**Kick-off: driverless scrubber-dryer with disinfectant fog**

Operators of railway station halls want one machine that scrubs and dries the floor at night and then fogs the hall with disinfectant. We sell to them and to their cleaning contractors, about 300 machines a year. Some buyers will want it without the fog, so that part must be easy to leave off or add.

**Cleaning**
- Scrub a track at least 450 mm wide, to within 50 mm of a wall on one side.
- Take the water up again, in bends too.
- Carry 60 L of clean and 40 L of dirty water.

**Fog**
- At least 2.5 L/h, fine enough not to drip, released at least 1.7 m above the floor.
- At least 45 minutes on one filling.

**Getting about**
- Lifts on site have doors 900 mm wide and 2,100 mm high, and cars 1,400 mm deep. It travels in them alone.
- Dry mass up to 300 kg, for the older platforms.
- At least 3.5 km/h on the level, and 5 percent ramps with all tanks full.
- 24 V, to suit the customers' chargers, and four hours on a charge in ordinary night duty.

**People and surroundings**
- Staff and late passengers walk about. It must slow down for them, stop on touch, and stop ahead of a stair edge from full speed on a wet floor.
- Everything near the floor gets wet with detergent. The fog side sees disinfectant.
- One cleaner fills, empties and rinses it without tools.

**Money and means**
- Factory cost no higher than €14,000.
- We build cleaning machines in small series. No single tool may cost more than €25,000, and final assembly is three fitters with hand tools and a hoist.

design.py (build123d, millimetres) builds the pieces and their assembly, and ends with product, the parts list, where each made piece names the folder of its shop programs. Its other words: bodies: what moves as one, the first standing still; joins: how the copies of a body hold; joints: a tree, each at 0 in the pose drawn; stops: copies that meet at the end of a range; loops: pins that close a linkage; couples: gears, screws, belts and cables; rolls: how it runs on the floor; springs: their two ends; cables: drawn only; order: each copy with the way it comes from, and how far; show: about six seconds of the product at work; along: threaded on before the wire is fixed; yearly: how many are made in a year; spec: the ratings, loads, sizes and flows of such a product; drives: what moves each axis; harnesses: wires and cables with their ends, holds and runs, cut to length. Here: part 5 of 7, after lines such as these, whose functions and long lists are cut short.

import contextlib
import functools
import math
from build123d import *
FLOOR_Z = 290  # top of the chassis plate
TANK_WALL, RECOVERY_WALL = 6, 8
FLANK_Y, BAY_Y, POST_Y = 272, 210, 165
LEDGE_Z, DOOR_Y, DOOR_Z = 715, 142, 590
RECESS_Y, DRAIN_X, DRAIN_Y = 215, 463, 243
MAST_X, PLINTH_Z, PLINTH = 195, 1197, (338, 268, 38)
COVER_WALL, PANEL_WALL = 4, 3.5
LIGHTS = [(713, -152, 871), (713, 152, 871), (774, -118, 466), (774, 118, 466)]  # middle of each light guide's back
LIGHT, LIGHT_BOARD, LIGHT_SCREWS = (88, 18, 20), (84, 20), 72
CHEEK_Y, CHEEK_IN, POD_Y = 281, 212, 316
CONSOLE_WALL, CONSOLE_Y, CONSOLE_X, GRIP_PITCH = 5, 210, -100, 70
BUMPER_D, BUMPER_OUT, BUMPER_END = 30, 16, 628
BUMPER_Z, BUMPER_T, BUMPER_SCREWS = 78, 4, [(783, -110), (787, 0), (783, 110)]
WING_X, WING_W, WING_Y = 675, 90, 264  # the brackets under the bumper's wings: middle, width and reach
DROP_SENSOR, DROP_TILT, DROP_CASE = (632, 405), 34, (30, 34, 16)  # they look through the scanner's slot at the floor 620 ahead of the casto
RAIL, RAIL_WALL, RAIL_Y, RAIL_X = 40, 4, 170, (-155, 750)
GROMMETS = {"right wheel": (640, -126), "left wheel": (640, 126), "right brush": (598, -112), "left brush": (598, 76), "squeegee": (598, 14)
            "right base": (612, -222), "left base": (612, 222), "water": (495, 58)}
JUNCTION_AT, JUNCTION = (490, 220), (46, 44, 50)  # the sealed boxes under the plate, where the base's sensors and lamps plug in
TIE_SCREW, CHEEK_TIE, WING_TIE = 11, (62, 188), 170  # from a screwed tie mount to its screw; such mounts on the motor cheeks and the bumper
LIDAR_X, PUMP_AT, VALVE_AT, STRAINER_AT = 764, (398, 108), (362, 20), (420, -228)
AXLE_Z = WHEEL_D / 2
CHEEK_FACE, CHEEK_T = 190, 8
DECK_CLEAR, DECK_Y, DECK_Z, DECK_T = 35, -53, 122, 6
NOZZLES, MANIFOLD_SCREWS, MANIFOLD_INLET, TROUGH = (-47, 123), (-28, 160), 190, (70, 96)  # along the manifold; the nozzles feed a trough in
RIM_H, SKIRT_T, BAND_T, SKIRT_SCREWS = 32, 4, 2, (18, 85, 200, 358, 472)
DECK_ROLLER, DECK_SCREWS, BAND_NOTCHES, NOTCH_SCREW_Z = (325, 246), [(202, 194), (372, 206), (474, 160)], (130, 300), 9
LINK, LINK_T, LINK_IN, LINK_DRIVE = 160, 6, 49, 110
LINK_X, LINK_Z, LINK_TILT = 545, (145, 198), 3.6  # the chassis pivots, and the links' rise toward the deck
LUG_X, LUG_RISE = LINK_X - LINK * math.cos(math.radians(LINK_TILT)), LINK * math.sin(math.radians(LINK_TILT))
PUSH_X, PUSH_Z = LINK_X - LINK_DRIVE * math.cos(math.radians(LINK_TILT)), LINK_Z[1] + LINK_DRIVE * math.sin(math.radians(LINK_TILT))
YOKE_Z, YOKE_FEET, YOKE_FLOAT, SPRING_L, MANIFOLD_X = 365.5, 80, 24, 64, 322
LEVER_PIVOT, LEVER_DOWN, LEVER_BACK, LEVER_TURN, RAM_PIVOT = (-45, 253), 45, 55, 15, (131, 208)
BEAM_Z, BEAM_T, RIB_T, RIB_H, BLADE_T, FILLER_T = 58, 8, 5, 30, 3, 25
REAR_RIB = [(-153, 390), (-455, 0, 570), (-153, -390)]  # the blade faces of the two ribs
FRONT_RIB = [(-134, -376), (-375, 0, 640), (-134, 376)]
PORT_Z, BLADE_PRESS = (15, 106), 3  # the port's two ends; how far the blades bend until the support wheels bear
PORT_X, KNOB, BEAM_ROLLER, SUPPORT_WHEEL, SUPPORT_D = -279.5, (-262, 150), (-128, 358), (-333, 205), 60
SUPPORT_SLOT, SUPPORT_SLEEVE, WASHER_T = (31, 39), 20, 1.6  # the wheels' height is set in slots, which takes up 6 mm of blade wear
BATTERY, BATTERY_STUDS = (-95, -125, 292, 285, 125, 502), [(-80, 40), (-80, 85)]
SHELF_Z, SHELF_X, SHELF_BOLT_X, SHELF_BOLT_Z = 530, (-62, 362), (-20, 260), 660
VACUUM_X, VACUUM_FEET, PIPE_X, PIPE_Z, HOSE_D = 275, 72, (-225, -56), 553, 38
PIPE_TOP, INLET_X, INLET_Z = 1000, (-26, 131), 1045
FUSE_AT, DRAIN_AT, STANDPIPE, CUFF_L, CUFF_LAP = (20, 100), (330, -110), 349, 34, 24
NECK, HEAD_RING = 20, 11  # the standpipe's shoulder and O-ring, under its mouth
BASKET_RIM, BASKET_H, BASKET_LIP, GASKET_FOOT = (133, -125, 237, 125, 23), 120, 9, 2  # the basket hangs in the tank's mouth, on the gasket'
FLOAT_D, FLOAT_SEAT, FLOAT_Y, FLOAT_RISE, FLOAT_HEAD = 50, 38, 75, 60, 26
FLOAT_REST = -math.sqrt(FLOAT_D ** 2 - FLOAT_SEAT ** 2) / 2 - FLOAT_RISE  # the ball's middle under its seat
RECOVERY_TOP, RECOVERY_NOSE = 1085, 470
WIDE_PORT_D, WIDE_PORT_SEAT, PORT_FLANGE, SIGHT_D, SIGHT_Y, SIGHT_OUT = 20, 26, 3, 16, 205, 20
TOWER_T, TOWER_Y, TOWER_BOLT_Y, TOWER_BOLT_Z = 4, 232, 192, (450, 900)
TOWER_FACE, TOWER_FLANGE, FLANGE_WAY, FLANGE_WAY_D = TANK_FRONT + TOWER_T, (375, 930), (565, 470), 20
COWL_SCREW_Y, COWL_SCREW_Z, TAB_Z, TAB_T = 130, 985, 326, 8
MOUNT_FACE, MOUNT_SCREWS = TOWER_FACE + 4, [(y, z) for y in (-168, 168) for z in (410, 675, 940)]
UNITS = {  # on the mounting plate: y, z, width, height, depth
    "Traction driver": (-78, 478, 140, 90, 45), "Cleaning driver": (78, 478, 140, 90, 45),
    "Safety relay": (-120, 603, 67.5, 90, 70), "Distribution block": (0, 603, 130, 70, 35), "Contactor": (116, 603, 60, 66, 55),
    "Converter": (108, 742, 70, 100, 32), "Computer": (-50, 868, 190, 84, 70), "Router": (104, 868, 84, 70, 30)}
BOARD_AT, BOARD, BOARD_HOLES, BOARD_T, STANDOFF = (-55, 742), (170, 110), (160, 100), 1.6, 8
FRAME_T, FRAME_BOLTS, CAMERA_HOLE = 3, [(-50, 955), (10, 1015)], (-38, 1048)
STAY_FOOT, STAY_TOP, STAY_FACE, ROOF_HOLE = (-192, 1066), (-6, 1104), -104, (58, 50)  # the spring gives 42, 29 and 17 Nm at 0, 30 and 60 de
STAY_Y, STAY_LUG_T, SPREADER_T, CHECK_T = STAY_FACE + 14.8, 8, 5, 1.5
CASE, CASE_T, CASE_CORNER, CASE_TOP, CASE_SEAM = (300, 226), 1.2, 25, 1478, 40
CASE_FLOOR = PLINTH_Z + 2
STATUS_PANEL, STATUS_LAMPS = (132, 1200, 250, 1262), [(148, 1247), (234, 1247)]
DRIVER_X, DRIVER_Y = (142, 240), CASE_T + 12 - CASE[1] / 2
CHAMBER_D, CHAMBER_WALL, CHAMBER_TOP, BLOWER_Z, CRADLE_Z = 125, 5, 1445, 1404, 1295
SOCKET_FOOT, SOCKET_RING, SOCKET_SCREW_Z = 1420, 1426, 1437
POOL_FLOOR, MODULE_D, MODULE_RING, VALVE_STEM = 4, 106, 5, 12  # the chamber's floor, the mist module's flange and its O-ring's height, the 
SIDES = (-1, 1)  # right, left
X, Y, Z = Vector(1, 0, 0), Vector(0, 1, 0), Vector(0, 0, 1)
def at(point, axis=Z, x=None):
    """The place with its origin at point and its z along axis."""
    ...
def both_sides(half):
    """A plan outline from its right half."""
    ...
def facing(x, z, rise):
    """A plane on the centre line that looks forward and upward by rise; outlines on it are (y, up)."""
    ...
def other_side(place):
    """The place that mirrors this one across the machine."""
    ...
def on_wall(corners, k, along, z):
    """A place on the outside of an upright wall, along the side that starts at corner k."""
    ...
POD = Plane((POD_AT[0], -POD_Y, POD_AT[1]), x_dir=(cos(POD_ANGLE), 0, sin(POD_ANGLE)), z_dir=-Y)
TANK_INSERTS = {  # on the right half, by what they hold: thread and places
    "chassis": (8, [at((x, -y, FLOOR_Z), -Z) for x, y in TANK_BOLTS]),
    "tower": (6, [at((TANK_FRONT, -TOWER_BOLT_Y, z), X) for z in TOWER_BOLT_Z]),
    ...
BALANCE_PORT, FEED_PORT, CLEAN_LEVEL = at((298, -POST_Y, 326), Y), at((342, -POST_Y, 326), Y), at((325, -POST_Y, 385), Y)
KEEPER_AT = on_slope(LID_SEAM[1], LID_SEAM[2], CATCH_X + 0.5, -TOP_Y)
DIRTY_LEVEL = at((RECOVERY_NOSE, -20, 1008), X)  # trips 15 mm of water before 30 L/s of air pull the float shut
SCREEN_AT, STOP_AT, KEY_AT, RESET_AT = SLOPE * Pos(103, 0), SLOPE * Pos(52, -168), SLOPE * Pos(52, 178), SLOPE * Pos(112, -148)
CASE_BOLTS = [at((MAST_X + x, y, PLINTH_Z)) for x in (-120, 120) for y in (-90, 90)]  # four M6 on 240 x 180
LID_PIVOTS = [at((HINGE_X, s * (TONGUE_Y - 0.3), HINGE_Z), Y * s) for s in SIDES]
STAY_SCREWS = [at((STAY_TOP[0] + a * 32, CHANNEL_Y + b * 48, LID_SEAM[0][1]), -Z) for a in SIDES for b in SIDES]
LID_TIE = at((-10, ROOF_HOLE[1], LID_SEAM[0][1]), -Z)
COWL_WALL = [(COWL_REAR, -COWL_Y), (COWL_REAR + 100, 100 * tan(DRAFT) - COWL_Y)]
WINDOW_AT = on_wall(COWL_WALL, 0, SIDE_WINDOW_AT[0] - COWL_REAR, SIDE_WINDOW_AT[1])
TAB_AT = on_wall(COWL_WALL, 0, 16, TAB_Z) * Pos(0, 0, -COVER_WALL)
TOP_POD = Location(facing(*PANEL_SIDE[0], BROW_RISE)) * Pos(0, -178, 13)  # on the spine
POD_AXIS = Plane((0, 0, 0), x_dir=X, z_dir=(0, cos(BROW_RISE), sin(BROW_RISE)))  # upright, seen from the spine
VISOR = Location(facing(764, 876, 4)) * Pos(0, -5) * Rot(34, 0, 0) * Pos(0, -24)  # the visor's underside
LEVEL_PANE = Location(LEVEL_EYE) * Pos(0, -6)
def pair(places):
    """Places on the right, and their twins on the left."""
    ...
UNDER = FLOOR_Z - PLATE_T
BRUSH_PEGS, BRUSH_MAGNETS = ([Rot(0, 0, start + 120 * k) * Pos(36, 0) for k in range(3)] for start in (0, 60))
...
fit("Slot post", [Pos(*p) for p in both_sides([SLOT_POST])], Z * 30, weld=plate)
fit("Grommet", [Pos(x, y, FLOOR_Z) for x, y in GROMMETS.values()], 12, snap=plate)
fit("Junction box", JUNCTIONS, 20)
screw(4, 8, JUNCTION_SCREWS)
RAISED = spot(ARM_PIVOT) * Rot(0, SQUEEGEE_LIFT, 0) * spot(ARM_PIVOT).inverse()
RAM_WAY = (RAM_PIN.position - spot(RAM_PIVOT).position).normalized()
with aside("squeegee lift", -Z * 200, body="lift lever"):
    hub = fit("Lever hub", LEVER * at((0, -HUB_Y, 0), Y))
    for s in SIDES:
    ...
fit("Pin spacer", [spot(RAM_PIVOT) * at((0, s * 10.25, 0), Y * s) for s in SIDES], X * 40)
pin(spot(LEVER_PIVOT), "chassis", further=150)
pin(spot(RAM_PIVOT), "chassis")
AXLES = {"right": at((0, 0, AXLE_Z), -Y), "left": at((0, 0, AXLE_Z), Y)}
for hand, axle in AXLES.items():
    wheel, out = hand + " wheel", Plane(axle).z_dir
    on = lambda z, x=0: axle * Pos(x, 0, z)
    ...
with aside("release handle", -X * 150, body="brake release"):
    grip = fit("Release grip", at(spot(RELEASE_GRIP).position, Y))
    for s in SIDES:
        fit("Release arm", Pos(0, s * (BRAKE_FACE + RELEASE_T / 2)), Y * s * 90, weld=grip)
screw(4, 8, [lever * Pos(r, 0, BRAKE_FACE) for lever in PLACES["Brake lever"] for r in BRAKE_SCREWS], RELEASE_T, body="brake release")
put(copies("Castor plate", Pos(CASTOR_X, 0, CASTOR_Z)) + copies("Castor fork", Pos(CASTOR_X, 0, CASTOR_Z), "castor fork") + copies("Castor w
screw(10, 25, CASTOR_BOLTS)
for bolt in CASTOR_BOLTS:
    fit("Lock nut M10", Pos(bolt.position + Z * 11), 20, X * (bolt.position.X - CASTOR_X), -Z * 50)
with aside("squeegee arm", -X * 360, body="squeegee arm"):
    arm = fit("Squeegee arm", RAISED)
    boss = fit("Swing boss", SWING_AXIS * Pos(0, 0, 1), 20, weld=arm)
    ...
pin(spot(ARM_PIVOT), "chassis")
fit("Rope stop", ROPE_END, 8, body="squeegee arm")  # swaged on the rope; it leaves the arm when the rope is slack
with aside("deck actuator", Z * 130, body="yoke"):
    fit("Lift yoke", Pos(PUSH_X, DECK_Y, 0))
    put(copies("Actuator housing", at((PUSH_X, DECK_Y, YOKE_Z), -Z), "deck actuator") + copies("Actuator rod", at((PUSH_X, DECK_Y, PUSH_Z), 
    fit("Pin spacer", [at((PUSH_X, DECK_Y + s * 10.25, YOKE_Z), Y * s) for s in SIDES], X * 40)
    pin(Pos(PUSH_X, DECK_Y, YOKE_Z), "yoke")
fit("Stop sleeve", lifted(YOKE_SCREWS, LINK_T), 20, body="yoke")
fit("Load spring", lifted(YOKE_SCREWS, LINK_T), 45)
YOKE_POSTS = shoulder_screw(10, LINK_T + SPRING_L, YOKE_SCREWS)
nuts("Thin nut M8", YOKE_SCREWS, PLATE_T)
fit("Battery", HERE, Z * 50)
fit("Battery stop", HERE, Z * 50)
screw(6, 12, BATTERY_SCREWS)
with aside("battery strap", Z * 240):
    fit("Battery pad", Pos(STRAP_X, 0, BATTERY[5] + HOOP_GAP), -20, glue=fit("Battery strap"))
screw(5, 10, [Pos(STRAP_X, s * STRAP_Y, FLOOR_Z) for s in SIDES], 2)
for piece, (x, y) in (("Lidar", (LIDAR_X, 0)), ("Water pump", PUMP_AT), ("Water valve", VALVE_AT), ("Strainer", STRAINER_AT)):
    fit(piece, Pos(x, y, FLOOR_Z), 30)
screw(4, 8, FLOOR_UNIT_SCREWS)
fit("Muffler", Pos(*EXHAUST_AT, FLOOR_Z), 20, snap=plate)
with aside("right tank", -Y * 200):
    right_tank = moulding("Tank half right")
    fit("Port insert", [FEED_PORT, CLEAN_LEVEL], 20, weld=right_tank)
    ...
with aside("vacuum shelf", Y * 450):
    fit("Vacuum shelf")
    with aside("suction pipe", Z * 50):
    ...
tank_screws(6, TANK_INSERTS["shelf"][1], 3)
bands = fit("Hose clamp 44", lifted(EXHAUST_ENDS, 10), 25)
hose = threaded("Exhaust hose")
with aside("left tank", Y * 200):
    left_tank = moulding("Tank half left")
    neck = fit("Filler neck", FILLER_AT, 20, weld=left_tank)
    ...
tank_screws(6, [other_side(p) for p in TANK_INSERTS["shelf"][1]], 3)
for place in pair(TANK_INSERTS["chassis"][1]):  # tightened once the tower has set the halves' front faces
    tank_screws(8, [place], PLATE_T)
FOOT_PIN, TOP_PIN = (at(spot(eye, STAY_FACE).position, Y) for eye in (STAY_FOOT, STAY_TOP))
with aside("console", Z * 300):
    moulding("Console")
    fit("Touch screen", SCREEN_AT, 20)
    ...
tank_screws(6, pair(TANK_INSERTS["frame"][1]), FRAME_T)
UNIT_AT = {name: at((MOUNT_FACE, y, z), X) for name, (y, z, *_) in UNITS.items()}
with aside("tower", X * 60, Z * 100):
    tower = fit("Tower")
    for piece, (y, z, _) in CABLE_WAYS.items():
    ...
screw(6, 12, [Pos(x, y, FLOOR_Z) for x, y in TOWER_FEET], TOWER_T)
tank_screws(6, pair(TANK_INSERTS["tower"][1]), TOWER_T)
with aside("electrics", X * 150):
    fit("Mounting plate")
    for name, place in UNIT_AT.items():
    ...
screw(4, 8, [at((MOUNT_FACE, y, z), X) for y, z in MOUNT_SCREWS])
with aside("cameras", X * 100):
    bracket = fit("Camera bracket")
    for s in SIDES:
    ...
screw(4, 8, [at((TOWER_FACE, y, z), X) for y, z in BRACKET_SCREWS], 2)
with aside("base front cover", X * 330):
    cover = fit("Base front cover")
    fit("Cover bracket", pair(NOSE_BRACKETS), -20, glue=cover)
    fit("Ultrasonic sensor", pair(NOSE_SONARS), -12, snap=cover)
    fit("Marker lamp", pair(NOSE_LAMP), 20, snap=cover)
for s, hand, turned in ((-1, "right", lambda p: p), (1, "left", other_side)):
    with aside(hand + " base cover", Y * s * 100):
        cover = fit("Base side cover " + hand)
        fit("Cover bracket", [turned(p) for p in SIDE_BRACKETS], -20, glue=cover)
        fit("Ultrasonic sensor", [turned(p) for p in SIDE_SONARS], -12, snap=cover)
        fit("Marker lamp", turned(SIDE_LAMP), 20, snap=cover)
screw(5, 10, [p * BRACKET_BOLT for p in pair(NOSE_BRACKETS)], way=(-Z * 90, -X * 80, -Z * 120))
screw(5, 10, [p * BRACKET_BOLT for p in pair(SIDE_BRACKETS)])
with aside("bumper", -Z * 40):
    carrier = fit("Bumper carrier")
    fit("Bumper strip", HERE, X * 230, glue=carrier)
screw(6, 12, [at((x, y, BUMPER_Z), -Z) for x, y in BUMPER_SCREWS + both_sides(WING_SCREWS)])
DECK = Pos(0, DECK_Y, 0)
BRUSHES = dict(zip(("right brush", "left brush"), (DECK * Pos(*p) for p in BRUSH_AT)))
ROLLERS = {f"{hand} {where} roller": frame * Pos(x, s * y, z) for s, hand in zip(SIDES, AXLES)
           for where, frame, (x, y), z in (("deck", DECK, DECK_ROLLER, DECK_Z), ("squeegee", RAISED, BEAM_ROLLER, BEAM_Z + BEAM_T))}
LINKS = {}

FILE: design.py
with aside("deck", -Z * 200, body="deck"):
    deck = fit("Deck plate", DECK)
    RIMS = [DECK * Pos(0, 0, RIM_Z) * Rot(turn, 0, 0) for turn in (0, 180)]
    fit("Deck rim", RIMS, -Z * 20, weld=deck)
    fit("Deck lug", [DECK * Pos(0, y) for y in TENONS["Deck lug"][1]], 20, weld=deck)
    for z, level in zip(LINK_Z, ("lower", "upper")):
        for s, hand in zip(SIDES, AXLES):
            link = f"{hand} {level} link"
            LINKS[link] = place = Pos(LINK_X, DECK_Y + s * (LINK_IN + LINK_T / 2), z) * Rot(0, LINK_TILT, 0)
            with aside(link, Y * s * 8, body=link):
                fit("Pivot bush", [place * at((x, -s * LINK_T / 2, 0), Y * -s) for x in (0, -LINK)], 10, press=fit("Deck link", place))
        pin(Pos(LUG_X, DECK_Y, z + LUG_RISE) * Rot(0, -90, 180), "deck")  # from the right, as the left brush motor stands beside them
    screw(6, 12, [DECK * Pos(x, y, DECK_Z) for x, y in both_sides(DECK_SCREWS)])
    for s, hand, band, turned in ((-1, "right", "Skirt band", lambda p: p), (1, "left", "Skirt band left", other_side)):
        fit("Skirt " + hand, DECK, Y * s * 20)
        fit(band, RIMS[0], Y * s * 20)
        screw(6, 12, [DECK * turned(p) for p in skirt_screws(RIM_Z)], SKIRT_T + BAND_T, "button")
        fit("Guard roller", ROLLERS[hand + " deck roller"] * Pos(0, 0, 0.2), 20, body=hand + " deck roller")
        shoulder_screw(10, 30, ROLLERS[hand + " deck roller"])
        nuts("Nut M8", [ROLLERS[hand + " deck roller"]], DECK_T)
    fit("Spray manifold", DECK * Pos(MANIFOLD_X, 0, DECK_Z), 20)
    screw(4, 16, [DECK * Pos(MANIFOLD_X, y, DECK_Z) for y in MANIFOLD_SCREWS], 10, "button")
    for brush, place in BRUSHES.items():
        put(copies("Brush motor", place) + copies("Brush shaft", place, brush), [Z * 50])
        screw(6, 16, [place * Pos(x, y, DECK_Z) for x, y in MOTOR_EARS], 8)
        hub = fit("Brush hub", place, -30, body=brush)
        magnets = fit("Magnet", [place * p * Pos(0, 0, 88) for p in BRUSH_MAGNETS], -10, body=brush, glue=hub)
        fit("Hub washer", place * at((0, 0, 94), -Z), 20, body=brush)
        screw(6, 16, [place * at((0, 0, 94), -Z)], 1.5, body=brush)
        keeper = copies("Brush keeper", place, brush)
        put(copies("Disc brush", place, brush) + keeper, [-Z * 70])
        join(magnets, "magnet", keeper)
for z in LINK_Z:
    pin(Pos(LINK_X, DECK_Y, z), "chassis")
pin(Pos(PUSH_X, DECK_Y, PUSH_Z) * Rot(0, 0, 180), "deck rod")

WIRING_STEP = len(ORDER)  # the looms go in here

# ---- Cowl
LIGHT_AT = [at(point, X) for point in LIGHTS]
COWL_SCREWS = [at((TOWER_FACE, s * COWL_SCREW_Y, COWL_SCREW_Z), -X) for s in SIDES]
with aside("cowl", X * 330):
    cowl = fit("Cowl")
    with aside("sensor panel", -X * 320):
        panel = fit("Sensor panel")
        fit("Camera window", lifted([LEVEL_PANE, VISOR], -PANEL_WALL), -X * 30, glue=panel)
        fit("Badge plate", Location(facing(776, 618, 6)) * Pos(0, 12), 10, glue=panel)
        hood = fit("Sensor hood", TOP_POD, 20, glue=panel)
        fit("Top camera", TOP_POD * Location(POD_AXIS.offset(44)), 30, snap=hood)
        for k, light in enumerate(LIGHT_AT):
            feet = [light * at((s * LIGHT_SCREWS / 2, 0, 0), -Z) for s in SIDES]
            with aside(f"light {k + 1}", -X * 40):
                join(fit("Light guide", light), "glue", panel)
                fit("Standoff", feet, 10)
                fit("Light board", light * Pos(0, 0, -STANDOFF - BOARD_T), -20)
                screw(3, 6, feet, STANDOFF + BOARD_T)
    join(panel, "glue", cowl)
    for place in COWL_SCREWS:
        fit("Cowl bracket", Pos(0, 0, place.position.Z) * Rot(180 * (place.position.Y > 0), 0, 0), -X * 70, glue=cowl)
    for s, place in zip(SIDES, (TAB_AT, other_side(TAB_AT) * Pos(0, 0, -TAB_T) * Rot(0, 180, 0))):
        fit("Cowl tab", place, Y * -s * 20, glue=cowl)
    COWL_TIES = pair(on_wall(COWL_WALL, 0, 140, 740) * at((0, 0, -COVER_WALL), -Z, Y))
    cowl_mounts = fit("Tie mount", COWL_TIES, 12, glue=cowl)
    fit("Side window", pair(WINDOW_AT), 10, glue=cowl)
screw(5, 10, COWL_SCREWS, TOWER_T)
screw(5, 16, pair(TAB_AT), head="button")

# ---- Recovery tank
MOUTH = Pos(VACUUM_X, 0, LEDGE_Z + STANDPIPE)
FLOAT_BALL = MOUTH * Pos(0, FLOAT_Y, FLOAT_REST)
with aside("recovery tank", Z * 520):  # the drain hose is clamped on at the bench, and fed out through the flank as the tank goes down
    recovery = fit("Recovery tank")
    standpipe = fit("Standpipe", Pos(VACUUM_X, 0, LEDGE_Z), -340, weld=recovery)
    spigot = fit("Drain spigot", Pos(*DRAIN_AT, LEDGE_Z + RECOVERY_WALL - 40), -20, weld=recovery)
    inlet = fit("Inlet tube", at((INLET_X[0], 0, INLET_Z), X), -110, weld=recovery)
    fit("Port insert", DIRTY_LEVEL, 20, weld=recovery)
    fit("Level sensor", DIRTY_LEVEL * Pos(0, 0, PORT_FLANGE), 25)
    gasket = fit("Lid gasket", Pos(0, 0, RECOVERY_TOP), 15, press=recovery)
    with aside("suction elbow", -X * 30):
        elbow = fit("Suction elbow", press=inlet + ["Suction pipe-1"])
        clamps(44, [at((INLET_X[0] + CUFF_LAP, 0, INLET_Z), -X, Z), Pos(PIPE_X[1], 0, PIPE_TOP - CUFF_LAP)], elbow)
    band = fit("Hose clamp 38", at((*DRAIN_AT, LEDGE_Z - 17), -Z), 25)
    hose = threaded("Drain hose")
    join(hose, "press", spigot)
    join(band, "clamp", hose)
join(recovery, "rests", right_tank + left_tank)
join(standpipe, "press", sleeve)
ring = fit("Basket O-ring", MOUTH * Pos(0, 0, -HEAD_RING), 70, press=standpipe)  # stretched into its groove; the float's cage is pushed over it by hand
cage = copies("Float screen", MOUTH)
put(cage + copies("Float ball", FLOAT_BALL, "float"), [Z * 160])
join(cage, "press", ring)
fit("Debris basket", Pos(0, 0, RECOVERY_TOP + GASKET_FOOT + 2), BASKET_H + 30, rests=gasket)
fit("Drain plug", Pos(DRAIN_X, -DRAIN_Y, 1030), 80, press=hose)

# ---- Lid, cheeks and rear panels
with aside("roof lid", Z * 150, body="lid"):
    lid = moulding("Roof lid")
    fit("Push mount", LID_TIE, 12, snap=lid)
    fit("Lid keeper", pair(KEEPER_AT), 12)
    with aside("stay bracket", -Z * 20):
        fit("Stay ear", HERE, -Z * 20, weld=fit("Stay bracket"))
    screw(5, 16, STAY_SCREWS, SPREADER_T, "button")
shoulder_screw(10, 30, LID_PIVOTS, "lid")
fit("Stay spacer", TOP_PIN * Pos(0, 0, CHECK_T + 0.2), X * 45, -Y * 250, body="lid")
shoulder_screw(8, 20, TOP_PIN, "lid", 330)  # goes in with the lid raised, where the gas spring is nearly at full length
for s, hand, turned in ((-1, "right", lambda p: p), (1, "left", other_side)):
    fit("Side camera", turned(Location(POD.offset(FLANK_Y - POD_Y))), 30)
    fit("Cheek " + hand, HERE, Y * s * 130)
    fit("Pod window", turned(Location(POD)), 10)
    screw(4, 55, [turned(p) for p in TANK_INSERTS["camera"][1]], POD_Y - FLANK_Y + 2)
    screw(5, 12, [turned(p) for p in TANK_INSERTS["cheek"][1]], COVER_WALL, "button")
with aside("service panel", -X * 70):
    fit("Service panel")
    barrel = fit("Isolator", ISOLATOR_AT, -20)
    fit("Panel nut", ISOLATOR_AT, 20)
    fit("Isolator key", ISOLATOR_AT * Pos(0, 0, 14), 20, snap=barrel)  # a bayonet: a quarter turn switches on and traps the key
    fit("Charge socket", CHARGE_AT, 50)
    fit("Panel nut", CHARGE_AT * Pos(0, 0, -7), -45)
fit("Battery door", HERE, -X * 20)
screw(5, 12, pair(TANK_INSERTS["door"][1] + TANK_INSERTS["panel"][1]), 2, "button")

# ---- Squeegee
SUPPORTS = {hand + " support wheel": RAISED * at((SUPPORT_WHEEL[0], s * SUPPORT_WHEEL[1], SUPPORT_D / 2 + BLADE_PRESS), Y * s) for s, hand in zip(SIDES, AXLES)}
with aside("squeegee", Plane(RAISED).z_dir * -8, Plane(RAISED).x_dir * -200, body="squeegee"):
    beam = fit("Squeegee beam", RAISED)
    for end, rib in (("Rear", REAR_RIB), ("Front", FRONT_RIB)):
        with aside(end.lower() + " rib", Plane(RAISED).z_dir * -20):
            fit("Clinch nut", [RAISED * p * at((0, 0, -RIB_T), -Z) for p in blade_screws(rib)], 5, press=fit(end + " rib", RAISED, weld=beam))
    fit("Hose port", RAISED * Pos(PORT_X, 0, PORT_Z[0]), 60, weld=beam)
    fit("Wheel lug", [RAISED * Pos(SUPPORT_WHEEL[0], s * (SUPPORT_WHEEL[1] - BEAM_T / 2)) for s in SIDES], -20, weld=beam)
    fit("Channel filler", [RAISED * Pos(0, 0, BEAM_Z - FILLER_T / 2) * Rot(turn, 0, 0) for turn in (0, 180)], Plane(RAISED).z_dir * -40, glue=beam)
    for hand in AXLES:
        fit("Guard roller", ROLLERS[hand + " squeegee roller"] * Pos(0, 0, 0.2), 20, body=hand + " squeegee roller")
        shoulder_screw(10, 30, ROLLERS[hand + " squeegee roller"])
        nuts("Thin nut M8", [ROLLERS[hand + " squeegee roller"]], BEAM_T)
        axle = SUPPORTS[hand + " support wheel"]
        with aside(hand + " support wheel", Plane(axle).z_dir * 30):
            screw(8, 45, [axle], SUPPORT_SLEEVE + 2 * WASHER_T)
            fit("Washer M8", axle * Pos(0, 0, SUPPORT_SLEEVE + WASHER_T), -50)
            fit("Axle sleeve", axle * Pos(0, 0, WASHER_T), -50)
            fit("Support wheel", axle * Pos(0, 0, WASHER_T + 0.2), -50, body=hand + " support wheel")
            fit("Washer M8", axle, -30)
        nuts("Washer M8", [axle], BEAM_T)
        nuts("Lock nut M8", [axle], BEAM_T + WASHER_T)
    for end, rib in (("Rear", REAR_RIB), ("Front", FRONT_RIB)):
        for piece in (" blade", " strap"):
            fit(end + piece, RAISED, -60)
        fit("Thumb screw M5x12", lifted([RAISED * p for p in blade_screws(rib)], BLADE_T + BAND_T), 14)
fit("Star knob", [RAISED * Pos(KNOB[0], s * KNOB[1], CARRIER_Z) for s in SIDES], 20, body="squeegee")
CUFFS = [at((PIPE_X[0] + CUFF_LAP, 0, PIPE_Z), -X), RAISED * Pos(PORT_X, 0, PORT_Z[1] - CUFF_LAP)]
for place, body, pipe in zip(CUFFS, ("chassis", "squeegee"), ("Suction pipe-1", "Hose port-1")):
    fit("Hose cuff", place, 30, body=body, press=[pipe])

# ---- Atomizer
HEAD = Pos(MAST_X, 0, 0)
BENCH[0] = ("lid", ORDER)
with aside("atomizer case", Z * 30):
    floor = fit("Case floor")
    fit("Clinch stud", lifted(DRIVER_SCREWS, PLINTH_Z - CASE_FLOOR - 4), -14, press=floor)
    walls = [n for turn, s in zip((0, 180), SIDES) for n in fit("Case wall", Pos(MAST_X, 0) * Rot(0, 0, turn) * Pos(-MAST_X, 0), Y * s * 90, weld=floor)]
    strips = fit("Case strip", [Pos(MAST_X + s * (CASE[0] / 2 - 1.5 * CASE_T), 0) for s in SIDES], 290, weld=walls)
    fit("Tank cradle", Pos(0, 0, CRADLE_Z), 190, weld=walls + strips)
    CASE_TIE = at((MAST_X - CASE[0] / 2 + 2 * CASE_T, 44, 1225), X, Z)
    case_mount = fit("Tie mount", CASE_TIE, 50, Z * 270, glue=strips[:1])
screw(6, 12, CASE_BOLTS, CASE_FLOOR - PLINTH_Z)
fit("Mist driver", HERE, Z * 290)
fit("Lock nut M4", DRIVER_SCREWS, 10)
fit("Status lens", [at((x, -CASE[1] / 2 - 2, z), -Y) for x, z in STATUS_LAMPS], 10, press=fit("Status panel", HERE, -Y * 20, glue=walls[:1]))
with aside("mist generator", Z * 300):
    agent = fit("Disinfectant tank")
    fit("Port socket", lifted([AGENT_LEVEL, AGENT_DRAIN], -8), 20, weld=agent)
    with aside("mist chamber", Z * 200):
        chamber = fit("Mist chamber", weld=agent)
        seat = fit("Chamber floor", MODULE_AT, -20, weld=chamber)
    fit("Pool socket", POOL_DRAIN * Pos(0, 0, -POOL_SOCKET), 40, weld=agent + chamber)
    seal = fit("Valve grommet", VALVE_SEAT, 14, Z * 240, snap=chamber)
    with aside("mist module", Z * 250):
        fit("Module ring", MODULE_AT * Pos(0, 0, MODULE_RING), -20, press=fit("Mist module", MODULE_AT) + seat)
    fit("Float valve", FLOAT_AT * Pos(0, 0, -CHAMBER_WALL - 2.5), -20, Z * 240, press=seal)
    fit("Lead grommet", MIST_LEAD_AT, 12, snap=chamber)
    with aside("mast socket", Z * 30):
        socket = fit("Mast socket", Pos(MAST_X, 0))
        fit("Chamber O-ring", Pos(MAST_X, 0, SOCKET_RING), -12, press=socket)
    fit("Thumb screw M5x16", [Pos(MAST_X, 0) * p for p in SOCKET_SCREWS], 18)
    ring = fit("O-ring", Pos(MAST_X, 0, 1465), 20, press=socket)  # lies in its groove; the mast is pushed through it by hand
    fit("Mist blower", BLOWER_AT, 20, snap=chamber)
    fit("Level probe", AGENT_LEVEL, 180)
    fit("Disinfectant cap", AGENT_FILLER, 15, snap=agent)
join(agent, "rests", floor)
fit("Disinfectant cock", [AGENT_DRAIN, POOL_DRAIN], 60)  # from outside, through the case wall
with aside("atomizer lid", Z * 40):
    top = fit("Case lid", Pos(MAST_X, 0, CASE_TOP), rests=walls)
    fit("Lid tab", [Pos(MAST_X, s * (CASE[1] / 2 - CASE_T - 4.5), CASE_TOP) for s in SIDES]
        + [Pos(MAST_X + s * (CASE[0] / 2 - 2 * CASE_T - 4.5), 0, CASE_TOP) * Rot(0, 0, 90) for s in SIDES], -10, glue=top)
with aside("mast", Z * 70):
    mast = fit("Mast", HEAD, press=ring)
    hub = fit("Mast hub", HEAD, 30, glue=mast)
    fit("Mist branch", [HEAD * p for p in BRANCHES], 40, glue=hub)


# ======== Wiring
#
# Rails
#   BAT    24 V, 85 A   battery, 125 A fuse and isolator to the distribution block; 25 mm2 silicone
#   DRIVE  24 V, 80 A   through the contactor to the block's switched bus. Slow fuses: traction driver 40 A (26 A, 65 for 3 s), cleaning driver 60 A (43 A, 69 for 3 s),
#                       atomizer 10 A (7 A), the controller board's lifts, pump, valve and marker lamps 5 A (4 A)
#   KEY    24 V, 1.8 A  3 A fuse and key switch; feeds the safety relay with lidar and drop sensors, and the logic of board and drivers, precharges the drivers, and starts the converter
#   12V    12 V, 5 A    5 A fuse and converter; computer and router. The controller board makes its own 12, 5 and 3.3 V
# Loads
#   traction motors, brakes, encoders              traction driver     Right wheel, Left wheel; it gives no torque while either brake's release switch is open
#   brush motors; vacuum motor                     cleaning driver     Right brush, Left brush; Vacuum
#   deck lift, pump, valve, level sensors          controller J3, J5   Water
#   squeegee lift                                  controller J4       Squeegee
#   range sensors, marker lamps                    controller J6, J7   Right base, Left base to the junction boxes; from there one moulded cable each: nose, flank
#   blue lights; screen                            controller J8; J9   Lights; Control
#   stop and reset; bumper; lidar; drop sensors    safety relay        Control; Right base; Scanner; Drop sensors
#   cameras, lidar, router                         computer            their own USB and Ethernet cables
#   mist driver; battery management                block, CAN          Atomizer; Battery CAN
#   mist module; blower, level probe               mist driver         Mist; Blower
# Stopping, from 1.11 m/s on a wet floor (1.6 m/s2)
#   The lidar's outer field reaches 700 beyond the bumper. It makes the traction driver brake to a safely limited 0.1 m/s within 530, and from that speed the bumper's hollow of 14 leaves relay and brake about 110 ms. Reversing is held to 0.1 m/s too.
#   Its inner field, a drop sensor (465 needed, 620 given), the bumper or the stop button takes torque off both drivers and drops the contactor, whose mirror contact is watched: the brakes close.
#   Reset acts on the button's release, and only with every input clear. Nothing overrides an input: the machine is pulled clear with the brake release lifted.

HARNESSES, MOUNTING, UNDERSIDE = [], [], []
COLOURS = ["red", "black", "white", "blue", "yellow", "green", "orange", "grey", "brown", "violet"]
TWO_CORE, FOUR_CORE, SIX_CORE, TEN_CORE = ("2x0.25 cable", 4.2), ("4x0.14 twisted-pair cable", 3.9), ("6x0.25 twisted-pair cable", 5.6), ("10x0.14 screened twisted-pair cable", 5.9)


def end(copy, by, point, out=X, row=None, **more):
    return {"on": copy, "by": by, "at": xyz(point), "out": xyz(out), "row": xyz(Plane(at((0, 0, 0), out, row)).x_dir), **more}


def socket(unit, by, y, z, **more):
    """On the front of a unit in the tower, measured from its middle."""
    return end(unit + "-1", by, UNIT_AT[unit] * Pos(y, z, UNITS[unit][4]), **more)


def behind(copy, by, place, depth, **more):
    return end(copy, by, place * Pos(0, 0, -depth), -Plane(place).z_dir, Plane(place).x_dir, **more)


def header(ref, **more):
    return {"board": "Controller board-1", "ref": ref, "keyed": "coloured housings and labels", **more}


def inline(first, second, by, point, way):
    """The two halves of a plug pair beside the console frame, reached under the raised lid. The first harness arrives along way."""
    return [{"by": by, "at": xyz(point), "out": xyz(way * s), "row": [1, 0, 0], "mates": mate} for s, mate in zip(SIDES, (second, first))]


def held(copy, place, d):
    return {"tie": copy, "at": xyz(place * Pos(0, 0, 5.3 + d / 2)), "along": xyz(Plane(place).x_dir)}


def tie(piece, point, normal, way, d, copy=1):
    """A tie round a bundle of diameter d. Its mount is screwed on in the wet under the chassis, and stuck on elsewhere."""
    place = at(point, normal, way)
    BENCH[0] = ("chassis", UNDERSIDE if place.position.Z <= FLOOR_Z else MOUNTING)
    if place.position.Z > UNDER:
        return held(fit("Tie mount", place, 12, glue=[f"{piece}-{copy}"])[0], place, d)
    mount = fit("Saddle mount", place, 12)
    screw(4, 8, [place * Pos(TIE_SCREW, 0)], 2, "button")
    return held(mount[0], place, d)


def later(hold):
    """A tie that is closed once its mount is on, after its harness went in."""
    return {**hold, "after": hold["tie"]}


def under_plate(x, y, d):
    PLATE_TIES.append(Pos(x + TIE_SCREW, y))
    return tie("Chassis plate", (x, y, UNDER), -Z, X, d)


def on_flange(s, x, z, d):
    return tie("Tower", (x, s * (TOWER_Y - TOWER_T), z), -Y * s, Z, d)


def on_panel(y, z, d, way=Z):
    return tie("Mounting plate", (MOUNT_FACE, y, z), X, way, d)


def behind_panel(y, z, d):
    return tie("Mounting plate", (TOWER_FACE, y, z), -X, Z, d)

def on_shelf(s, x, z, d):
    return tie("Vacuum shelf", (x, s * (POST_Y - 3), z), -Y * s, X, d)


def on_frame(y, z, d, way=Z):
    return tie("Console frame", (CONSOLE_X + FRAME_T, y, z), X, way, d)


def wires(nets, size, amps, *stops):
    """One wire a net from each stop to the next; a stop names an end and the first of its pins."""
    stops = [stop.split(".") for stop in stops]
    return [[net, f"{a}.{int(i) + k}", f"{b}.{int(j) + k}", f"{size} {'black' if net == 'GND' else COLOURS[k]}", amps] for (a, i), (b, j) in zip(stops, stops[1:]) for k, net in enumerate(nets.split())]


def jacketed(kind, nets, amps, first, last):
    """A cable with one core a net. kind is its name and diameter; first and last name an end and the first of its pins."""
    (a, i), (b, j) = first.split("."), last.split(".")
    return {"kind": kind[0], "d": kind[1], "from": a, "to": b, "cores": [[net, str(int(i) + k), str(int(j) + k), COLOURS[k], amps] for k, net in enumerate(nets.split())]}


def harness(name, ends, holds, runs, conductors=None, cable=None, cover=None, after=None, **more):
    """Runs are given without their free lengths, which stand in CUT."""
    lengths, laid = iter(CUT.get(name, [])), []
    for run in runs:
        via = [v for stop in run for v in ([stop, next(lengths, 0)] if isinstance(stop, str) and stop != run[-1] else [stop] if isinstance(stop, str) else [xyz(stop)])]
        laid.append({"via": via, "cover": cover} if cover else via)
    cables = {"cables": [{"kind": cable[0], "d": cable[1], "from": "a", "to": "b"}]} if cable else {"wires": conductors} if conductors else {}
    HARNESSES.append({"name": name, "after": after, "ends": ends, "holds": holds, "runs": laid, **cables, **more})


def line(name, a, way, b, *what, **more):
    """A harness without branches: way lists its holds and points in turn."""
    holds = {f"t{k}": stop for k, stop in enumerate(way) if isinstance(stop, dict)}
    harness(name, {"a": a, "b": b}, holds, [["a", *(f"t{k}" if isinstance(stop, dict) else stop for k, stop in enumerate(way)), "b"]], *what, **more)


def grommet(name):
    return [(*GROMMETS[name], FLOOR_Z + 15), (*GROMMETS[name], UNDER - 8)]


CUT = {  # free lengths from hold to hold
    "Battery plus": [180], "Fuse link": [170], "Supply": [215, 195, 250, 345, 500], "Charging": [195], "Battery CAN": [270, 250, 310, 415], "Contactor": [175], "Cleaning supply": [130],
    "Traction supply": [130], "Right wheel": [230, 265, 320, 210, 180, 185, 160, 185], "Right brush": [370, 255], "Left wheel": [305, 335, 320, 210, 180, 185, 160, 185],
    "Left brush": [295, 200, 200], "Vacuum": [275, 315], "Squeegee": [435, 200, 210, 135, 110],
    "Control": [135, 145, 205, 95, 85, 150, 155, 100, 220, 85, 160, 125, 175, 160, 285, 140, 365, 465, 235, 330, 65, 270, 200, 195, 205, 290],
    "Water": [230, 270, 425, 395, 160, 215, 250, 250, 200, 190], "Right base": [295, 88, 260, 160, 320, 210], "Left base": [545, 88, 260],
    **dict.fromkeys(("Right nose", "Left nose"), [115, 105, 105, 115, 145, 90, 235, 165]), **dict.fromkeys(("Right flank", "Left flank"), [85, 80, 80, 115, 170, 155, 80, 155]),
    "Scanner": [225, 88, 230, 85], "Drop sensors": [200, 175, 140, 270, 190],
    "Lights": [600, 190, 490, 595, 190, 360], "Level camera": [175], "Down camera": [85],
    "Wide camera": [180], "Top camera": [520], "Camera extension 1": [360, 460, 235, 380], "Side camera 1": [180], "Camera extension 2": [375, 460, 235, 380], "Side camera 2": [180],
    "Router": [220], "Lidar": [375, 310, 310], "Atomizer feed": [475, 410, 365, 465, 235, 455, 85], "Atomizer": [200, 180, 235], "Mist": [375], "Blower": [100, 140, 135], "Feed hose": [180],
    "Pump hose": [150, 60, 360], "Valve hose": [175], "Deck hose": [510]}

# ---- Power
PLUS, MINUS = ((x, y, BATTERY[5] + 4) for x, y in BATTERY_STUDS)
fuse = lambda s: end("Main fuse-1", "ferrule", (FUSE_AT[0] - 35, FUSE_AT[1] + s * 8, SHELF_Z + 16), -X, amps=150)
isolator = lambda s: behind("Isolator-1", "ferrule", ISOLATOR_AT * Pos(s * 5.5, 0), 44, amps=150)
line("Battery plus", end("Battery-1", "ring M8", PLUS, -X, Z), [(-125, 42, 528), (-95, 55, 552)], fuse(-1), wires("CELL", "25 mm2 silicone", 85, "a.1", "b.1"))
line("Fuse link", fuse(1), [], isolator(-1), wires("FUSED", "25 mm2 silicone", 85, "a.1", "b.1"))
harness("Supply", {"plus": isolator(1), "minus": end("Battery-1", "ring M8", MINUS, (-1, 1, 0), Z), "block": socket("Distribution block", "ferrule", 52, 0, row=Z, pitch=14, amps=150)},
        {"rear": on_shelf(1, 20, 570, 17), "front": on_shelf(1, 260, 570, 17), "tower": behind_panel(70, 450, 17)},
        [["plus", "rear"], ["minus", (-100, 135, 540), "rear"], ["rear", "front", (430, 110, 560), "tower"], ["tower", (505, 70, 390), (535, 66, 355), (620, 45, 400), (660, 45, 540), "block"]],
        wires("BAT", "25 mm2 silicone", 85, "plus.1", "block.1") + wires("GND", "25 mm2 silicone", 85, "minus.1", "block.2"))
line("Charging", behind("Charge socket-1", "ferrule", CHARGE_AT, 44, pitch=9), [(-105, -95, 545), (-150, -70, 490)], end("Battery-1", "Powerpole 2", (BATTERY[0], -60, 440), -X), wires("CHARGE GND", "6 mm2 flex", 30, "a.1", "b.1"))
line("Battery CAN", end("Battery-1", "M8 3", (BATTERY[0], -105, 440), -X),
     [(-150, -118, 480), (-85, -140, 545), on_shelf(-1, 20, 565, 3), on_shelf(-1, 260, 565, 3), (430, -140, 520), behind_panel(-125, 450, 3), (500, -90, 375), (535, -85, 355), (620, -150, 410), (615, -135, 495)],
     socket("Traction driver", "JST XH 4", -30, 28), wires("CAN_H CAN_L GND", "AWG24", 0.1, "a.1", "b.1"), cover="twisted")
line("Contactor", socket("Distribution block", "ferrule", 20, 22, pitch=12, amps=150), [(640, 70, 628)], socket("Contactor", "ferrule", 0, 18, pitch=12, amps=150), wires("BAT DRIVE", "25 mm2 silicone", 80, "a.1", "b.1"))
line("Cleaning supply", socket("Distribution block", "ferrule", 16, -22, pitch=10, amps=150), [(615, 22, 545)], socket("Cleaning driver", "ferrule", -50, 28, pitch=10, amps=80), wires("CLEAN GND", "10 mm2 silicone", 43, "a.1", "b.1"))
line("Traction supply", socket("Distribution block", "ferrule", -16, -22, pitch=10, amps=150), [(615, -22, 545)], socket("Traction driver", "ferrule", 50, 28, pitch=10, amps=80), wires("TRACTION GND", "6 mm2 silicone", 26, "a.1", "b.1"))

# ---- Motors
for k, (s, hand) in enumerate(zip(SIDES, AXLES), 1):
    harness(hand.capitalize() + " wheel",
            {"drive": socket("Traction driver", "MR60", s * 40, -28, keyed="red and blue housings"), "feedback": socket("Traction driver", "Micro-Fit 2x5", s * 40, -8, keyed="labels"),
             "motor": end(f"Traction motor-{k}", "lead", (50, s * 100, AXLE_Z + 6)), "encoder": end(f"Traction motor-{k}", "lead", (50, s * 100, AXLE_Z - 7))},
            {"top": tie("Tower", (TOWER_FACE, s * 165, 335), X, Y, 10), "front": under_plate(540, s * 137, 10), "middle": under_plate(340, s * 137, 10), "rear": under_plate(170, s * 137, 10),
             "cheek": tie("Motor cheek", (CHEEK_TIE[0], s * CHEEK_FACE, CHEEK_TIE[1]), -Y * s, Z, 10, k)},
            [["drive", (620, s * 40 - 70, 410), (570, s * 110, 335), "top"], ["feedback", (630, s * 40 - 70, 420), (570, s * 110, 335), "top"],
             ["top", (570, s * 195, 335), (625, s * 150, 335), *grommet(hand + " wheel"), (600, s * 132, 255), "front", "middle", "rear", (85, s * 140, 255), (65, s * 150, 228), "cheek"],
             ["cheek", (95, s * 130, 135), "motor"], ["cheek", (105, s * 130, 125), "encoder"]],
            wires(f"U{k} V{k} W{k}", "2.5 mm2 flex", 13, "drive.1", "motor.1"), cover="braid",
            cables=[jacketed(TEN_CORE, f"ENC{k}_5V GND ENC{k}_A+ ENC{k}_A- ENC{k}_B+ ENC{k}_B- BRAKE{k}+ BRAKE{k}- RELEASE{k}_1 RELEASE{k}_2", 0.4, "feedback.1", "encoder.1")])
    lead, lane = (BRUSHES[hand + " brush"] * Pos(-s * 55, 0, 185)).position, GROMMETS[hand + " brush"][1]  # the left motor's lead faces the rear
    line(hand.capitalize() + " brush", socket("Cleaning driver", "MR60", s * 28 - 22, -28, keyed="red and blue housings"),
         [(625, 56 + s * 28, 420), (600, lane, 340), *grommet(hand + " brush"),
          *([under_plate(530, lane, 8), (440, (lead.Y + lane) / 2, 215)] if s < 0 else [under_plate(530, 98, 8), under_plate(340, 98, 8), (275, 85, 228)])],
         end(f"Brush motor-{k}", "lead", lead, X * -s), wires(f"BRUSH{k}_U BRUSH{k}_V BRUSH{k}_W", "2.5 mm2 flex", 13, "a.1", "b.1"))
line("Vacuum", socket("Cleaning driver", "XT60", 45, -28), [(610, 115, 400), (524, 96, 360), behind_panel(110, 450, 7), (475, 60, 540), (440, 0, 580)],
     end("Vacuum motor-1", "XT60", (VACUUM_X + 46, 0, 590)), wires("VACUUM+ VACUUM-", "2.5 mm2 flex", 17, "a.1", "b.1"))
line("Squeegee", header("J4"), [(610, -4, 670), (640, 0, 500), tie("Tower", (TOWER_FACE, 0, 370), X, Z, 5), *grommet("squeegee"), under_plate(540, 10, 5), under_plate(340, 10, 5), under_plate(210, 10, 5)],
     end("Actuator housing-1", "lead", at(spot(RAM_PIVOT).position, RAM_WAY, -Z) * Pos(-40, 0, 14), -RAM_WAY), wires("SQUEEGEE_A SQUEEGEE_B", "AWG22", 2.4, "a.1", "b.1") + wires("+3V3 SQUEEGEE_POT GND", "AWG24", 0.01, "a.3", "b.3"), cover="braid")

# ---- Controls
harness("Control",
        {"block": socket("Distribution block", "pluggable 3.81 6", -35, 22), "relay": socket("Safety relay", "pluggable 3.81 8", 0, 30, keyed="coding pegs"), "coil": socket("Contactor", "JST VH 4", 0, -18),
         "monitor": socket("Safety relay", "pluggable 3.81 9", 0, 10), "reset": behind("Reset button contacts-1", "ferrule", RESET_AT * Pos(-10, 0) * Rot(0, 0, 90), RESET_DEPTH, pitch=20),
         "power": header("J1"), "can": header("J2"), "bus": header("J9"), "converter": socket("Converter", "pluggable 3.81 7", 0, 25), "computer": socket("Computer", "pluggable 3.81 6", 70, -22),
         "router": socket("Router", "Micro-Fit 2x1", -20, -20), "traction": socket("Traction driver", "Micro-Fit 2x4", 0, 28), "cleaning": socket("Cleaning driver", "Micro-Fit 2x3", 0, 28),
         "stop": behind("Emergency stop contacts-1", "ferrule", STOP_AT, EMERGENCY_STOP_DEEP, pitch=9),
         "key": behind("Key switch contacts-1", "ferrule", KEY_AT * Rot(0, 0, 90), KEY_SELECTOR_SWITCH_DEPTH, pitch=20), "screen": behind("Touch screen-1", "JST XH 4", SCREEN_AT, 14)},
        {"a": on_panel(-60, 668, 8, Y), "b": on_panel(30, 668, 8, Y), "c": on_panel(52, 735, 8), "low": on_panel(78, 560, 5), "right": on_flange(-1, 560, 830, 6), "back": behind_panel(-140, 880, 6),
         "front": on_shelf(-1, 235, 635, 6), "rear": on_shelf(-1, 10, 635, 6), "frame": on_frame(-134, 975, 6),
         "wall": on_frame(-138, 913, 6), "desk": on_frame(90, 1000, 3, Y)},
        [["block", (590, -60, 655), (555, -85, 668), "a"], ["relay", (615, -115, 665), "a"], ["monitor", (640, -112, 660), "a"], ["a", "b", "c"], ["b", (555, 76, 640), "low"], ["coil", (610, 95, 600), (560, 78, 600), "low"],
         ["low", (590, 78, 530), "cleaning"], ["low", (550, 0, 540), (590, -70, 530), "traction"], ["c", (570, 40, 770), "power"], ["c", (565, 10, 805), "can"], ["c", (590, 75, 775), "converter"],
         ["c", (620, 40, 805), "computer"], ["c", (580, 65, 825), "router"],
         ["a", (545, -170, 700), "right"], ["bus", (565, -170, 790), "right"], ["right", (560, -190, 940), (524, -92, 975), "back", (500, -145, 720), (380, -148, 660), "front", "rear", (-60, -148, 700), "wall", "frame"],
         ["frame", (-78, -128, 1008), (-74, -100, 1004), (-90, -40, 1000), "desk", (-85, 122, 1020), (-110, 122, 1045), "stop"], ["desk", (-85, 122, 1020), (-110, 122, 1040), "reset"],
         ["frame", (-100, -129, 1040), "key"], ["frame", (-88, -128, 1022), (-115, -126, 1036), (-135, -95, 1040), (-190, -30, 1060), "screen"]],
        wires("AUX GND", "1 mm2", 4, "block.1", "converter.1") + wires("KEY_IN", "AWG22", 1.8, "block.3", "key.1") + wires("VIN24", "0.75 mm2", 4, "block.6", "power.1")
        + wires("KEY24", "AWG22", 1.8, "key.2", "relay.1", "converter.3", "power.2", "cleaning.6", "traction.6") + wires("GND", "0.75 mm2", 5, "block.4", "power.3") + wires("GND", "AWG22", 0.7, "block.5", "relay.2")
        + wires("STOP_11 STOP_12 STOP_21 STOP_22", "AWG22", 0.1, "relay.3", "stop.1") + wires("COIL+ COIL-", "AWG22", 0.2, "relay.7", "coil.1") + wires("12V GND", "0.75 mm2", 4, "converter.4", "computer.1")
        + wires("12V GND", "AWG20", 0.5, "converter.6", "router.1") + wires("SLOW_1 SLOW_2", "AWG24", 0.1, "monitor.8", "traction.7")
        + wires("RESET_1 RESET_2", "AWG22", 0.1, "monitor.1", "reset.1") + wires("MIRROR_1 MIRROR_2", "AWG22", 0.1, "monitor.3", "coil.3")
        + wires("STO_1 STO_2", "AWG24", 0.1, "monitor.5", "cleaning.4", "traction.4") + wires("TRIPPED", "AWG24", 0.1, "monitor.7", "computer.6")
        + wires("CAN_H CAN_L GND", "AWG24 twisted", 0.1, "can.1", "computer.3", "cleaning.1", "traction.1") + wires("+12V GND BUS_A BUS_B", "AWG24 twisted", 0.7, "bus.1", "screen.1"), cover="braid")
harness("Water",
        {"water": header("J5", after="@electrics"), "lift": header("J3", after="@electrics"), "actuator": end("Actuator housing-2", "Micro-Fit 2x3", (PUSH_X - 42, DECK_Y, YOKE_Z - 14), Z),
         "pump": end("Water pump-1", "Superseal 2", (PUMP_AT[0] + 30, PUMP_AT[1], FLOOR_Z + 51), Z), "valve": end("Water valve-1", "Superseal 2", (VALVE_AT[0] + 9, VALVE_AT[1] - 5, FLOOR_Z + 50), Z, keyed="labels"),
         "clean": end("Level gauge-1", "JST PH 3", CLEAN_LEVEL * Pos(0, 0, PORT_FLANGE + 12), Y), "dirty": end("Level sensor-1", "JST PH 3", DIRTY_LEVEL * Pos(0, 0, PORT_FLANGE + 12), X)},
        {"right": later(on_flange(-1, 600, 800, 7)), "top": later(behind_panel(-40, 880, 7)), "low": later(behind_panel(-40, 500, 7)), "wall": later(tie("Vacuum shelf", (345, -72, SHELF_Z - 3), -Z, X, 3))},
        [["water", (600, -110, 700), "right"], ["lift", (605, -70, 700), "right"], ["right", (590, -180, 950), (524, -65, 975), "top", "low"], ["top", (512, -30, 960), "dirty"],
         ["low", (430, -53, 445), "actuator"], ["low", (470, 70, 425), "pump"], ["low", (400, 20, 430), "valve"], ["low", (450, -68, 490), "wall", (308, -85, 490), (318, -112, 415), "clean"]],
        wires("DECK_A DECK_B", "AWG22", 2.4, "lift.1", "actuator.1") + wires("+3V3 DECK_POT GND", "AWG24", 0.01, "lift.3", "actuator.3")
        + wires("+24V PUMP", "AWG22", 1.3, "water.1", "pump.1") + wires("+24V VALVE", "AWG22", 0.2, "water.3", "valve.1")
        + wires("+5V", "AWG26", 0.1, "water.5", "dirty.1", "clean.1") + wires("GND", "AWG26", 0.1, "water.8", "dirty.3", "clean.3")
        + wires("LEVEL1", "AWG26", 0.1, "water.6", "clean.2") + wires("LEVEL2", "AWG26", 0.1, "water.7", "dirty.2"), cover="braid", after="@tower")  # plugged through the tower's window
BUS, LAMPS = "+12V GND BUS_A BUS_B", "LAMP24 LAMP"
for k, (s, hand) in enumerate(zip(SIDES, AXLES)):
    sonar = lambda n, **more: behind(f"Ultrasonic sensor-{n}", "M8 4", PLACES["Ultrasonic sensor"][n - 1] * Rot(0, 0, 90), COVER_WALL + 12.3, keyed="labels", **more)
    lamp = lambda n: behind(f"Marker lamp-{n}", "M8 3", PLACES["Marker lamp"][n - 1], 14)
    port = lambda by, way, y, down: end(f"Junction box-{k + 1}", by, (JUNCTION_AT[0] + way * JUNCTION[1] / 2, s * (JUNCTION_AT[1] + y), UNDER - down), X * way, keyed="labels")
    cords = lambda sonars, light: [*(jacketed(FOUR_CORE, BUS, 0.1, f"{name} port.1", f"{name}.1") for name in sonars), jacketed(TWO_CORE, LAMPS, 0.1, f"{light} port.1", f"{light}.1")]
    edge = {"relay": socket("Safety relay", "pluggable 3.81 2", -20, -10), "bumper": end("Bumper strip-1", "lead", (BUMPER_END, -296, BUMPER_Z + 12), -X)} if s < 0 else {}
    harness(hand.capitalize() + " base", {"board": header(f"J{6 + k}"), "box": port("M12 8", 1, 10, 27), **edge},
            {"high": on_flange(s, 635, 540, 8), "low": on_flange(s, 635, 455, 8), **({"wing": tie("Bumper bracket", (WING_X, -RAIL_Y - RAIL / 2 - CHEEK_T, WING_TIE), -Y, Z, 4.2)} if edge else {})},
            [["board", *([(600, -170, 740)] if s < 0 else [(640, -90, 720), (640, 150, 690)]), "high"], ["high", "low", *grommet(hand + " base"), "box"],
             *([["relay", (650, -175, 610), "high"], ["low", *grommet(hand + " base"), (650, -212, 225), "wing", (650, -212, 112), (598, -240, 100), "bumper"]] if edge else [])],
            cables=[jacketed(SIX_CORE, f"{BUS} {LAMPS}", 0.2, "board.1", "box.1"), *([jacketed(TWO_CORE, "EDGE_1 EDGE_2", 0.1, "relay.1", "bumper.1")] if edge else [])])
    harness(hand.capitalize() + " nose",
            {"side port": port("M8 4", 1, 10, 12), "nose port": port("M8 4", 1, -12, 12), "corner port": port("M8 4", 1, -12, 27), "head port": port("M8 3", 1, -12, 42),
             "side": sonar(3 * k + 1, exit=xyz(X)), "corner": sonar(3 * k + 2), "nose": sonar(3 * k + 3, exit=xyz(Y * s)), "head": lamp(1 + k)},
            {"front": under_plate(640, s * 206, 10)},
            [*([name + " port", (590, s * 202, 268), "front"] for name in ("side", "nose", "corner", "head")), ["front", (690, s * 225, 258), "side"], ["front", (690, s * 205, 262), "corner"],
             ["front", (725, s * 204, 274), (765, s * 190, 270), (780, s * 140, 262), "nose"], ["front", (700, s * 204, 240), (726, s * 200, 215), "head"]], cables=cords(("side", "corner", "nose"), "head"))
    harness(hand.capitalize() + " flank",
            {"deck port": port("M8 4", -1, 10, 12), "wheel port": port("M8 4", -1, -12, 12), "tail port": port("M8 3", -1, -12, 27),
             "deck": sonar(8 + 2 * k, exit=xyz(X)), "wheel": sonar(7 + 2 * k), "tail": lamp(3 + k)},
            {"front": under_plate(365, s * 204, 8), "middle": under_plate(200, s * 204, 7), "rear": under_plate(50, s * 208, 7)},
            [*([name + " port", "front"] for name in ("deck", "wheel", "tail")), ["front", "deck"], ["front", "middle", "rear", "wheel"], ["rear", (-55, s * 210, 255), "tail"]], cables=cords(("deck", "wheel"), "tail"))
line("Scanner", socket("Safety relay", "pluggable 3.81 6", 14, -10, keyed="coding pegs"),
     [(660, -130, 585), (625, -200, 555), on_flange(-1, 600, 500, 6), on_flange(-1, 595, 415, 6), (625, -185, 345), (668, -140, 305), tie("Chassis plate", (668, -80, FLOOR_Z), Z, Y, 6)],
     end("Lidar-1", "M12 8", (LIDAR_X - 31, -14, FLOOR_Z + 13), -X), cables=[jacketed(SIX_CORE, "SCAN24 GND INNER_1 INNER_2 OUTER_1 OUTER_2", 0.2, "a.1", "b.1")])
harness("Drop sensors",
        {"relay": socket("Safety relay", "pluggable 3.81 8", 0, -30, keyed="coding pegs"),
         **{hand: end(f"Drop sensor-{k}", "M8 4", p * Pos(-DROP_CASE[0] / 2, 0, DROP_CASE[2] / 2), -Plane(p).x_dir, Y) for k, (hand, p) in enumerate(zip(AXLES, DROP_SENSORS), 1)}},
        {"fork": on_panel(-165, 520, 7), "near": on_panel(-125, 410, 4, Y), "far": on_panel(135, 410, 4, Y)},
        [["relay", (635, -150, 570), (590, -175, 575), (545, -168, 560), "fork"], ["fork", (548, -180, 478), *lifted(FLANGE_WAYS[:1], -15), *lifted(FLANGE_WAYS[:1], 8), "right"],
         ["fork", (540, -163, 435), "near", (540, 0, 410), "far", (555, 180, 445), *lifted(FLANGE_WAYS[1:], -15), *lifted(FLANGE_WAYS[1:], 8), "left"]],
        cables=[jacketed(FOUR_CORE, f"DROP{k}_24 GND DROP{k}_1 DROP{k}_2", 0.1, f"relay.{4 * k - 3}", hand + ".1") for k, hand in enumerate(AXLES, 1)])
harness("Lights", {"board": header("J8"), **{f"light{k}": {"board": f"Light board-{k}", "ref": "J1"} for k in range(1, 5)}},  # it stays in the cowl; its tail is plugged with the cowl 300 mm off
        {hand: held(mount, place, 4) for hand, mount, place in zip(AXLES, cowl_mounts, COWL_TIES)},
        [["board", (620, -130, 690), (690, -60, 620), (700, -110, 540), (680, -205, 590), "right"], ["right", (670, -200, 830), "light1"], ["right", (675, -215, 790), (700, -185, 700), (690, -170, 520), "light3"],
         ["right", (675, -200, 790), (690, 0, 770), (675, 200, 790), "left"], ["left", (670, 200, 830), "light2"], ["left", (690, 180, 540), "light4"]],
        wires("+12V LIGHT>GND", "AWG26", 0.2, "board.1", "light1.1") + wires("+12V GND", "AWG26", 0.2, "light1.1", "light3.1", "light4.1", "light2.1"), cover="braid", after=cowl_mounts[1])

# ---- Cameras and network
USB, ETHERNET = ("USB cable", 4), ("Cat6 slim patch cable", 4)
usb = lambda y: socket("Computer", "USB-A", y, 22)
line("Level camera", usb(-50), [(665, -105, 930), (668, -105, 985)], end("Depth camera-1", "USB-C", LEVEL_CAMERA * Pos(45, 0, -12), -Y), cable=USB)
line("Down camera", usb(20), [(660, -30, 880)], behind("Depth camera-2", "USB-C", DOWN_CAMERA * Pos(-30, -4), 25), cable=USB)
line("Wide camera", usb(45), [(655, 30, 890), (690, 70, 915)], end("Wide camera-1", "lead", (700, 19, 933), Y), cable=USB)
line("Top camera", usb(-15), [(660, -80, 900), (670, -150, 900), (640, -185, 970), (600, -140, 1030), (570, -15, 1050)], end("Top camera-1", "lead", TOP_POD * Location(POD_AXIS.offset(22)), -Z), cable=USB)
for k, s in enumerate(SIDES, 1):
    lead = Location(POD) * Pos(60, 15, 4 + FLANK_Y - POD_Y) * Rot(-90, 0, 0)
    lead = lead if s < 0 else other_side(lead)
    plug, mate = inline(f"Camera extension {k}.b", f"Side camera {k}.a", "USB-A", (-30, s * 180, 972), Z)
    line(f"Camera extension {k}", usb(s * 78), [(645, s * 110 - 30, 925), (590, s * 95, 990), (524, s * 80, 995), behind_panel(s * 112, 880, 4), (490, s * 135, 730), (380, s * 142, 680), on_shelf(s, 235, 610, 4),
                                                on_shelf(s, 10, 610, 4), (-45, s * 145, 700), (-30, s * 155, 850)], plug, cable=USB)
    line(f"Side camera {k}", mate, [(CAMERA_HOLE[0], s * BAY_Y, CAMERA_HOLE[1]), (-30, s * 255, 1042)], end(f"Side camera-{k}", "lead", lead, Plane(lead).z_dir), cable=USB, after=f"Side camera-{k}")
line("Router", socket("Computer", "RJ45", 35, -20), [(665, 55, 852)], socket("Router", "RJ45", 20, -10), cable=ETHERNET)
line("Lidar", socket("Computer", "RJ45", 10, -20), [(670, 10, 815), (620, 190, 800), on_flange(1, 598, 730, 4), on_flange(1, 598, 430, 4), (650, 100, 345), (655, 28, 312)],
     end("Lidar-1", "M8 4", (LIDAR_X - 31, 14, FLOOR_Z + 13), -X), cable=ETHERNET)

# ---- Atomizer
feed, mate = inline("Atomizer feed.hinge", "Atomizer.a", "Deutsch 4", (-78, 120, 1080), -Y)
harness("Atomizer feed", {"block": socket("Distribution block", "XT30", -48, -20), "can": socket("Computer", "JST XH 3", -30, -22), "hinge": feed},
        {"left": on_flange(1, 560, 830, 6), "back": behind_panel(140, 880, 6), "front": on_shelf(1, 235, 635, 6), "rear": on_shelf(1, 10, 635, 6), "frame": tie("Console frame", (-70, BAY_Y - FRAME_T, 1030), -Y, Z, 6)},
        [["block", (650, -30, 620), (620, 170, 740), "left"], ["can", (650, -20, 800), (600, 170, 770), "left"],
         ["left", (560, 190, 940), (524, 92, 975), "back", (500, 145, 720), (380, 148, 660), "front", "rear", (-45, 130, 720), (-65, 145, 880), (-70, 185, 960), "frame", "hinge"]],
        wires("MIST GND", "1 mm2 flex", 7, "block.1", "hinge.1") + wires("CAN2_H CAN2_L", "AWG22 flex twisted", 0.1, "can.1", "hinge.3"), cover="braid")
line("Atomizer", mate, [(-76, 30, 1088), (-52, 22, 1105), held("Push mount-1", LID_TIE, 6), (*ROOF_HOLE, 1125), (*ROOF_HOLE, 1195), held(case_mount[0], CASE_TIE, 6), (62, -30, 1270), (70, -90, 1250)],
     end("Mist driver-1", "Mini-Fit 2x3", (DRIVER_X[0], DRIVER_Y, 1240), -X, Z),
     wires("MIST GND", "1 mm2 flex", 7, "a.1", "b.1") + wires("CAN2_H CAN2_L", "AWG22 flex twisted", 0.1, "a.3", "b.3"), cover="braid", after="Mist driver-1")
line("Mist", end("Mist driver-1", "Mini-Fit 2x1", (MAST_X, DRIVER_Y, 1262), Z, fitted_in_place=True), [(MAST_X, DRIVER_Y, 1375), MIST_LEAD_AT * Pos(0, 0, 12), MIST_LEAD_AT * Pos(0, 0, -12), (MAST_X, -45, 1360)],
     end("Mist module-1", "lead", MODULE_AT * Pos(0, -49, 10), Z), wires("MIST+ MIST-", "1 mm2", 6.5, "a.1", "b.1"), after="@mist generator")
harness("Blower", {"driver": end("Mist driver-1", "Micro-Fit 2x2", (MAST_X - 30, DRIVER_Y, 1262), Z),
                   "blower": end("Mist blower-1", "lead", BLOWER_AT * Pos(-18, 0, 34), -Y), "probe": end("Level probe-1", "lead", AGENT_LEVEL * Pos(0, 0, 12), Z)},
        {"fork": {"at": [MAST_X - 30, DRIVER_Y, 1365], "along": [0, 0, 1]}}, [["driver", "fork"], ["fork", (130, -70, 1415), "blower"], ["fork", (125, -75, 1425), "probe"]],
        wires("BLOWER+ BLOWER-", "AWG24", 0.2, "driver.1", "blower.1") + wires("PROBE_1 PROBE_2", "AWG24", 0.1, "driver.3", "probe.1"), after="@mist generator")

# ---- Clean water: both tank halves, strainer, pump, valve, nozzles
HOSE = {"cable": ("PU hose", 8), "after": "@left tank"}  # fitted from the front, before the tower closes it
strainer_port = lambda x: end("Strainer-1", "fitting", (STRAINER_AT[0] + x, STRAINER_AT[1] + 14, FLOOR_Z + 40), Y)
pump_port = lambda y: end("Water pump-1", "fitting", (PUMP_AT[0] - 33, PUMP_AT[1] + y, FLOOR_Z + 56), Z)
on_floor = lambda x, y: tie("Chassis plate", (x, y, FLOOR_Z), Z, Y, 8)
line("Feed hose", end("Tank fitting-1", "fitting", FEED_PORT * Pos(0, 0, PORT_FLANGE + 14), Y), [(368, -112, 328), (400, -150, 330)], strainer_port(-20), **HOSE)
line("Pump hose", strainer_port(24), [(455, -160, 322), on_floor(495, -90), on_floor(495, -30), (492, 30, 345), (470, 95, 410), (400, 125, 425)], pump_port(10), **HOSE)
line("Valve hose", pump_port(-10), [(359, 62, 410)], end("Water valve-1", "fitting", (VALVE_AT[0] - 9, VALVE_AT[1] + 6, FLOOR_Z + 50), Z), **HOSE)
